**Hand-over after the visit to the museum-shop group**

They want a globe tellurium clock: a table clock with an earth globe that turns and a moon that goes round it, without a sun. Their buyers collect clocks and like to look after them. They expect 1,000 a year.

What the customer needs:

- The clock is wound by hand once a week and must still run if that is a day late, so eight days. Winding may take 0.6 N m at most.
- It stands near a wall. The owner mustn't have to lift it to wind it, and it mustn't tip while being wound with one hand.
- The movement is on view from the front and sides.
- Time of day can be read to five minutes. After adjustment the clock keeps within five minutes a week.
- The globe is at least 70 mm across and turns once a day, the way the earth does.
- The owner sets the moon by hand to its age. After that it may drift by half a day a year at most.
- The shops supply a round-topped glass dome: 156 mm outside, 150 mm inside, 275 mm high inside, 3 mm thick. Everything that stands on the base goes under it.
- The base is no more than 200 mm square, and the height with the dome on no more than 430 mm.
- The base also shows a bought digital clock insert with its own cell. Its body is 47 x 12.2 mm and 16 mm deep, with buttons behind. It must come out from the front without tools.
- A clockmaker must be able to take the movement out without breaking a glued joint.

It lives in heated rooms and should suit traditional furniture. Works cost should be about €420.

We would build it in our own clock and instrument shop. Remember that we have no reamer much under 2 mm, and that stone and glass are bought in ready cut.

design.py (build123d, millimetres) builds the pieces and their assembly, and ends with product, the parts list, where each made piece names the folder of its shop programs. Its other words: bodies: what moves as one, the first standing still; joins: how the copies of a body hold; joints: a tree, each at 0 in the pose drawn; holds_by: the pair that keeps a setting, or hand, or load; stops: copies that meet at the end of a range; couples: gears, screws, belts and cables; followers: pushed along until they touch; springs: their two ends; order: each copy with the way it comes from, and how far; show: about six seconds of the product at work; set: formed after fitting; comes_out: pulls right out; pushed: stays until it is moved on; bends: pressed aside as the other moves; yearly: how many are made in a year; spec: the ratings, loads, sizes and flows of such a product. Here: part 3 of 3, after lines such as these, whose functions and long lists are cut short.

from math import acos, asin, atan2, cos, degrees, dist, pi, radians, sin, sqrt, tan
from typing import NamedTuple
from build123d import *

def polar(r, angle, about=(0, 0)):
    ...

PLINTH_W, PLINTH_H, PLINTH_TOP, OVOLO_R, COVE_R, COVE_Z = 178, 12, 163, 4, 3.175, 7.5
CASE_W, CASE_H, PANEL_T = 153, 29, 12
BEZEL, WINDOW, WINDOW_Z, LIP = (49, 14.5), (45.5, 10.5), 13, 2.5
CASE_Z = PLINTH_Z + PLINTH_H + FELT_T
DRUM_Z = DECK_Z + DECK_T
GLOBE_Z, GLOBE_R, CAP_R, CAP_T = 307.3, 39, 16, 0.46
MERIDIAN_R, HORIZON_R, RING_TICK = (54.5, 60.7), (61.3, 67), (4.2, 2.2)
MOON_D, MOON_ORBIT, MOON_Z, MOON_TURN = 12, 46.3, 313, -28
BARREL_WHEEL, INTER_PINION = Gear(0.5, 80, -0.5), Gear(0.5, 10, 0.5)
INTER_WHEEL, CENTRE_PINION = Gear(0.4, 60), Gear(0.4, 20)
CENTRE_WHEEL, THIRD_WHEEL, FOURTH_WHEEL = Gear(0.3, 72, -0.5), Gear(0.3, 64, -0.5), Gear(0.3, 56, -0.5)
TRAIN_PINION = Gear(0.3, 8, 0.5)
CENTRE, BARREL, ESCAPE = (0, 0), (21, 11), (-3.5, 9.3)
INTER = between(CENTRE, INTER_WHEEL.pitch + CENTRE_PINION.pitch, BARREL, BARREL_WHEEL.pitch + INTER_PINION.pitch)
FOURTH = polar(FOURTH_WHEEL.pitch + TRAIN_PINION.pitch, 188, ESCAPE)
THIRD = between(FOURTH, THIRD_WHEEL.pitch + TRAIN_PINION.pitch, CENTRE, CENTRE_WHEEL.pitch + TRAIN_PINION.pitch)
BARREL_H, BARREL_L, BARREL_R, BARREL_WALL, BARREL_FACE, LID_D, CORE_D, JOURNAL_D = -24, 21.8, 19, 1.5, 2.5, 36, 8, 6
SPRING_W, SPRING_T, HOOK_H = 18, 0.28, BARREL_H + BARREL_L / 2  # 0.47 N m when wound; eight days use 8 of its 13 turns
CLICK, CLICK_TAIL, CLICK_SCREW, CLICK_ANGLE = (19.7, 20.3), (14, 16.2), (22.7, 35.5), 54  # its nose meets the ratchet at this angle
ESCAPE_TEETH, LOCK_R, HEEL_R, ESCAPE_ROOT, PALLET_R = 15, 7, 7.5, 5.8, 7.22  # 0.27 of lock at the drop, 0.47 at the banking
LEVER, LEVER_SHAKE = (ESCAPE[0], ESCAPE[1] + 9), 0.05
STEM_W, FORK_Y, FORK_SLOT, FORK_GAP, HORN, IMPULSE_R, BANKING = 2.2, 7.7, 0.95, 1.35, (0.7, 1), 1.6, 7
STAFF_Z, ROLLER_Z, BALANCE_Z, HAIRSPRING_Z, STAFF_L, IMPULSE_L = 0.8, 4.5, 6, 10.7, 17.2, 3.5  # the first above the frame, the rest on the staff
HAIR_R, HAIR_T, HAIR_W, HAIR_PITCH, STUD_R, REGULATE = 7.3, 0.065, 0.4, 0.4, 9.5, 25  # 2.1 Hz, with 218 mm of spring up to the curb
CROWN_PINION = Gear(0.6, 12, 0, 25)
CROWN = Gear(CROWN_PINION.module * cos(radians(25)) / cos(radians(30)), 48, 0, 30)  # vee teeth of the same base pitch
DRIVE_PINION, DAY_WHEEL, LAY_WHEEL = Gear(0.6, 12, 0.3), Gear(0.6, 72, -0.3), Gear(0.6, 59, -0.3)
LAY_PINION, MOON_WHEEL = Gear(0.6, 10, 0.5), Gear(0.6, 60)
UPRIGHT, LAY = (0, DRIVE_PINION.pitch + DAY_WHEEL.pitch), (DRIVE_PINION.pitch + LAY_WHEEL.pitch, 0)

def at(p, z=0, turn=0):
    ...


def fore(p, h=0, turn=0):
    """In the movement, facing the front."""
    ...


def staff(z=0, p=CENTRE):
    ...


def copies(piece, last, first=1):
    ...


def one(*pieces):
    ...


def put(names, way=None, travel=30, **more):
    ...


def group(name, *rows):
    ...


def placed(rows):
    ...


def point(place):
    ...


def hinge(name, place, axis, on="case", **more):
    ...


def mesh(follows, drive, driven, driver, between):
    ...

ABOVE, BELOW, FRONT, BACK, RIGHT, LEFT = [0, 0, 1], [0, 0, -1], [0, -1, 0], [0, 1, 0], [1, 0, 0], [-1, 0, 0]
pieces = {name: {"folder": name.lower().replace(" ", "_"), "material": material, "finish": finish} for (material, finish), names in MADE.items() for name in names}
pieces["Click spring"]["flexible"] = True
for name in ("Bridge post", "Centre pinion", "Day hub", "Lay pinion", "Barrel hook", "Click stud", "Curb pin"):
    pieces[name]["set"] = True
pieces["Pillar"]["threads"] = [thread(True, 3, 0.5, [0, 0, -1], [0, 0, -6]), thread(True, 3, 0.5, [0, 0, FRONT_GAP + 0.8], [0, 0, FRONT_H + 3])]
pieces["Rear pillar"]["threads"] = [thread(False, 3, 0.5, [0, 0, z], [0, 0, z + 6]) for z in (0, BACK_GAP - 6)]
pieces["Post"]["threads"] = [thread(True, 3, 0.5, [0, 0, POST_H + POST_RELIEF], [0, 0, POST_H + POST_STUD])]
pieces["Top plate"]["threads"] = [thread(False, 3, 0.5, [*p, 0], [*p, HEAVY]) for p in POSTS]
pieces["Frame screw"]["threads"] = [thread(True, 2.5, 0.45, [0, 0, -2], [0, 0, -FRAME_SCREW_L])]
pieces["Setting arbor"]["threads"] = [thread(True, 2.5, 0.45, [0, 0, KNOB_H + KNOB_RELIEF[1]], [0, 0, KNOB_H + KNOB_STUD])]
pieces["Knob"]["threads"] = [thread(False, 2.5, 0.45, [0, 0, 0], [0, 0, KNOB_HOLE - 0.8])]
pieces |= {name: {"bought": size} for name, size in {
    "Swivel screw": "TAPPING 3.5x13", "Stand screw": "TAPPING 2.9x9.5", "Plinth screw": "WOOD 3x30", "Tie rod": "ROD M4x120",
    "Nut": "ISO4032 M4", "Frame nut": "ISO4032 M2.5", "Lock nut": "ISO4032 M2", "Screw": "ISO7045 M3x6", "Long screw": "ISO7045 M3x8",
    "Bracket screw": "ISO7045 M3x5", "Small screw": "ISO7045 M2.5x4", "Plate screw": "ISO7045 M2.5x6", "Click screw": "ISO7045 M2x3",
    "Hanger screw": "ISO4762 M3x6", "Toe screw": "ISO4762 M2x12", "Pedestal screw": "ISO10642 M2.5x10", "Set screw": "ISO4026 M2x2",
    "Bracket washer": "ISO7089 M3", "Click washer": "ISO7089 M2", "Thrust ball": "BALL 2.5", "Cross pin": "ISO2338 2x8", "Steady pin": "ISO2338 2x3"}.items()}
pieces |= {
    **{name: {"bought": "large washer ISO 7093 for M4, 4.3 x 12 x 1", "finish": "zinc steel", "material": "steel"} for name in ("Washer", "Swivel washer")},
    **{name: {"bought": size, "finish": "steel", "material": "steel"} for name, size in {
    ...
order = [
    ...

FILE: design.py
    group("case", put("Top board"), put("Groove liner", ABOVE), put(copies("Plaque", 4), ABOVE), put(copies("Plaque nail", 12), ABOVE), put("Front panel", BELOW),
          *[put([name], BELOW) for name in copies("Panel", 3)], put(copies("Corner post", 4), BELOW)),
    put("Deck"), put("Step bearing", ABOVE), put("Thrust ball", ABOVE), put(copies("Tie rod", 4), BELOW), put(copies("Nut", 4), ABOVE),

    put(copies("Capital", 4), BELOW, 125), put("@movement", BELOW, 125), put(copies("Hanger screw", 2), path=[[0, 0, -8], [0, -60, 0]]),
    put(copies("Hanger screw", 4, 3), BELOW, 8), put("Crown wheel", BACK, 40),
    put("@upright", ABOVE, 90), put(["Set screw-2"], BACK), put("@day", ABOVE), put("@top", ABOVE, 65), put(copies("Screw", 4), BELOW),

    put(copies("Column", 4), BELOW, 120), put(copies("Column foot", 4), BELOW, 40), put("Marble disc", BELOW), put("@case", BELOW),
    put(copies("Washer", 4), BELOW), put(copies("Nut", 8, 5), BELOW), put("Mat", BELOW), put("Plinth", BELOW), put(copies("Plinth screw", 8), BELOW, 35),
    put("Stand", BELOW), put(copies("Stand screw", 4), BELOW), put("Stand foot", BELOW, 65), put("Swivel washer", BELOW, 65), put("Swivel screw", BELOW, 65),
    put("@moon arm", path=[[0, 0, 16], [0, -70, 0]]), put(["Set screw-3"], [*polar(-1, MOON_TURN), 0], 10),
    put("@earth", path=[[0, 0, 8.2], [-60, -110, 0]]), put("Set screw", FRONT, 10),
    put("Horizon ring", ABOVE, 70), put("Ring pin", RIGHT), put(["Ring pin-2"], LEFT), put("@insert", FRONT),
]

moving = {
    "display": one("Display", "Display grip", "Pane", "Bezel"),
    "wind": one("Barrel arbor", "Arbor hook", "Ratchet", "Key pipe", "Cross pin", "Key"),
    "click": one("Click"),
    "barrel": one("Barrel", "Barrel lid", "Barrel hook", "Mainspring"),  # the spring's inner end goes with the arbor
    "intermediate": one("Intermediate arbor", "Intermediate wheel"),
    "centre": one("Centre pinion", "Centre wheel"),
    "third": one("Third arbor", "Third wheel"),
    "fourth": one("Fourth arbor", "Fourth wheel"),
    "escape": one("Escape arbor", "Escape wheel"),
    "lever": one("Lever arbor", "Lever", "Guard pin") + copies("Pallet pin", 2),
    "balance": one("Balance staff", "Balance wheel", "Impulse pin"),  # the hairspring's collet grips the staff and turns with it
    "regulator": one("Regulator") + copies("Curb pin", 2),
    "set": one("Setting arbor", "Knob", "Crown pinion", "Wave washer") + copies("Clutch collar", 2) + ["Set screw-4"],
    "upright": one("Upright arbor", "Crown wheel", "Drive pinion") + ["Set screw-2"],
    "day": one("Globe shaft", "Day hub", "Day wheel", "Carrier", "Time ring", "Globe seat", "Set screw", "Globe", "Polar cap", "Pole bush") + ["Drive pinion-2"],
    "lay": one("Lay pinion", "Lay wheel"),
    "month": one("Moon wheel"),
    "moon": one("Moon tube", "Slip washer", "Slip ring", "Moon collar", "Moon wire", "Moon") + ["Set screw-3"],
}
joins = {
    "press": [(f"{name} arbor", f"{name} wheel") for name in ("Intermediate", "Third", "Fourth", "Escape")] + [
        ("Barrel", "Barrel lid"), ("Barrel arbor", "Arbor hook", "Cross pin"), ("Middle plate", *copies("Steady pin", 2)),
        ("Lever", "Lever arbor", "Guard pin", *copies("Pallet pin", 2)),
        ("Balance staff", "Balance wheel"), ("Balance frame", "Jewel", "Hairspring stud"), ("Hairspring stud", "Hairspring pin"),
        ("Setting arbor", *copies("Clutch collar", 2)), ("Upright arbor", "Drive pinion"), ("Globe shaft", "Day hub", "Drive pinion-2"),
        ("Deck", "Step bearing"), ("Top plate", "Lay stud"), ("Moon tube", "Slip ring"), ("Meridian ring", *copies("Ring pin", 2)), ("Horizon ring", *copies("Ring pin", 2)),
        ("Top board", *copies("Plaque nail", 12))],
    "stake": [("Centre pinion", "Centre wheel"), ("Day hub", "Day wheel", "Carrier"), ("Lay pinion", "Lay wheel"), ("Barrel hook", "Barrel"),
              *[(post, "Front plate") for post in ("Click stud", *copies("Bridge post", 3))], *[(pin, "Regulator") for pin in copies("Curb pin", 2)]],
    "solder": [("Key pipe", "Key"), ("Meridian ring", "Top pin"), ("Carrier", "Time ring"), ("Moon collar", "Moon wire")],
    "glue": [("Top board", "Groove liner", "Front panel", *copies("Panel", 3), *copies("Plaque", 4)), ("Front panel", "Corner post-1", "Corner post-2"),
             ("Panel-2", "Corner post-3", "Corner post-4"), ("Panel-1", "Front panel", "Panel-2", "Corner post-2", "Corner post-3"),
             ("Panel-3", "Front panel", "Panel-2", "Corner post-1", "Corner post-4"), ("Top plate", "Compass dial"), ("Globe", "Globe seat", "Polar cap", "Pole bush"),
             ("Moon wire", "Moon"), ("Balance staff", "Impulse pin"), ("Display", "Bezel", "Pane", "Display grip")],
}
AXIS = at(CENTRE, DRUM_Z)
product = {
    "name": "Globe tellurium clock",
    "yearly": 1000,
    "pieces": pieces,
    "bodies": {"foot": one("Stand foot"), "case": [c for c in placed(order) if c not in sum(moving.values(), one("Stand foot"))], **moving},
    "joins": [[c if "-" in c else f"{c}-1" for c in (first, other)] + [kind] for kind, rows in joins.items() for first, *others in rows for other in others],
    "joints": [
        hinge("case", AXIS, ABOVE, on="foot"),
        {"name": "display", "type": "slide", "on": "case", "moves": "display", "at": [0, -CASE_W / 2, CASE_Z + WINDOW_Z], "axis": FRONT, "range": [0, 20],
         "comes_out": True, "holds_by": one("Display grip", "Front panel")},
        hinge("wind", fore(BARREL), BACK, range=[0, 2450], holds_by=one("Ratchet", "Click")),
        hinge("click", fore(CLICK), FRONT, range=[-1, 12]),
        *[hinge(name, fore(p), FRONT) for name, p in (("barrel", BARREL), ("intermediate", INTER), ("centre", CENTRE), ("third", THIRD), ("fourth", FOURTH), ("escape", ESCAPE))],
        hinge("lever", fore(LEVER), FRONT, range=[-BANKING, BANKING]),
        hinge("balance", staff(), ABOVE, range=[-320, 320]),  # just short of where the impulse pin meets the back of the fork
        hinge("regulator", staff(), ABOVE, range=[-REGULATE, REGULATE], holds_by=["Wave washer-2", "Regulator-1"]),
        hinge("set", fore(CENTRE), BACK, on="centre", holds_by=one("Wave washer", "Centre pinion")),
        hinge("upright", at(UPRIGHT, DRUM_Z), ABOVE),
        hinge("day", AXIS, ABOVE),
        hinge("lay", at(LAY, DRUM_Z), ABOVE),
        hinge("month", AXIS, ABOVE),
        hinge("moon", AXIS, ABOVE, on="month", holds_by=one("Slip washer", "Moon wheel")),
    ],
    "stops": [{"joint": joint, "at": side * end, "between": one(*pair)} for side in (-1, 1)
              for joint, end, pair in (("lever", BANKING, ("Lever", "Balance frame")), ("regulator", REGULATE, ("Regulator", "Hairspring stud")))]
             + [{"joint": "display", "at": 0, "between": one("Bezel", "Front panel")}],
    "couples": [
        # The escape wheel paces the train, but the power comes the other way, from the barrel
        mesh("fourth", "escape", FOURTH_WHEEL, TRAIN_PINION, one("Fourth wheel", "Escape arbor")),
        mesh("third", "fourth", THIRD_WHEEL, TRAIN_PINION, one("Third wheel", "Fourth arbor")),
        mesh("centre", "third", CENTRE_WHEEL, TRAIN_PINION, one("Centre wheel", "Third arbor")),
        mesh("intermediate", "centre", INTER_WHEEL, CENTRE_PINION, one("Intermediate wheel", "Centre pinion")),
        mesh("barrel", "intermediate", BARREL_WHEEL, INTER_PINION, one("Barrel", "Intermediate arbor")),
        # The crown wheel follows the setting arbor both when it is set and when the centre pinion carries it round
        mesh("upright", "set", CROWN, CROWN_PINION, one("Crown wheel", "Crown pinion")),
        mesh("day", "upright", DAY_WHEEL, DRIVE_PINION, one("Day wheel", "Drive pinion")),
        mesh("lay", "day", LAY_WHEEL, DRIVE_PINION, ["Lay wheel-1", "Drive pinion-2"]),
        mesh("month", "lay", MOON_WHEEL, LAY_PINION, one("Moon wheel", "Lay pinion")),
    ],
    "followers": [
        {"joint": "click", "between": one("Click", "Ratchet"), "toward": -1},
        # The pin only unlocks the lever; the tooth then drives it to its banking, and so drives the balance
        {"joint": "lever", "between": one("Lever", "Impulse pin"), "pushed": True},
        {"joint": "escape", "between": ["Escape wheel-1", *copies("Pallet pin", 2)], "toward": 1, "runs_on": 360 / ESCAPE_TEETH},
    ],
    "bends": [one("Click spring", "Click")],
    "springs": [{"copy": "Mainspring-1", "from": ["wind", point(fore(BARREL, HOOK_H) * Pos(0, -CORE_D / 2))],
                 "to": ["barrel", point(fore(BARREL, HOOK_H) * Pos(0, BARREL_WALL - BARREL_R))]},
                {"copy": "Hairspring-1", "from": ["balance", point(staff(STAFF_Z + HAIRSPRING_Z, (-0.75, 0)))],
                 "to": ["case", point(staff(STAFF_Z + HAIRSPRING_Z, (0, STUD_R)))]}],
    "order": order,
    "show": [
        {"move": {"wind": 360}, "seconds": 0.8},
        *[{"move": {"balance": swing}, "seconds": 0.25} for swing in (170, -170) * 3],
        {"move": {"set": 24 * 360}, "seconds": 3, "steady": True},
        {"move": {"moon": 360}, "seconds": 1.5},
    ],
    "spec": {"size": [PLINTH_W, PLINTH_W, GLOBE_Z + MERIDIAN_R[1]]},
}
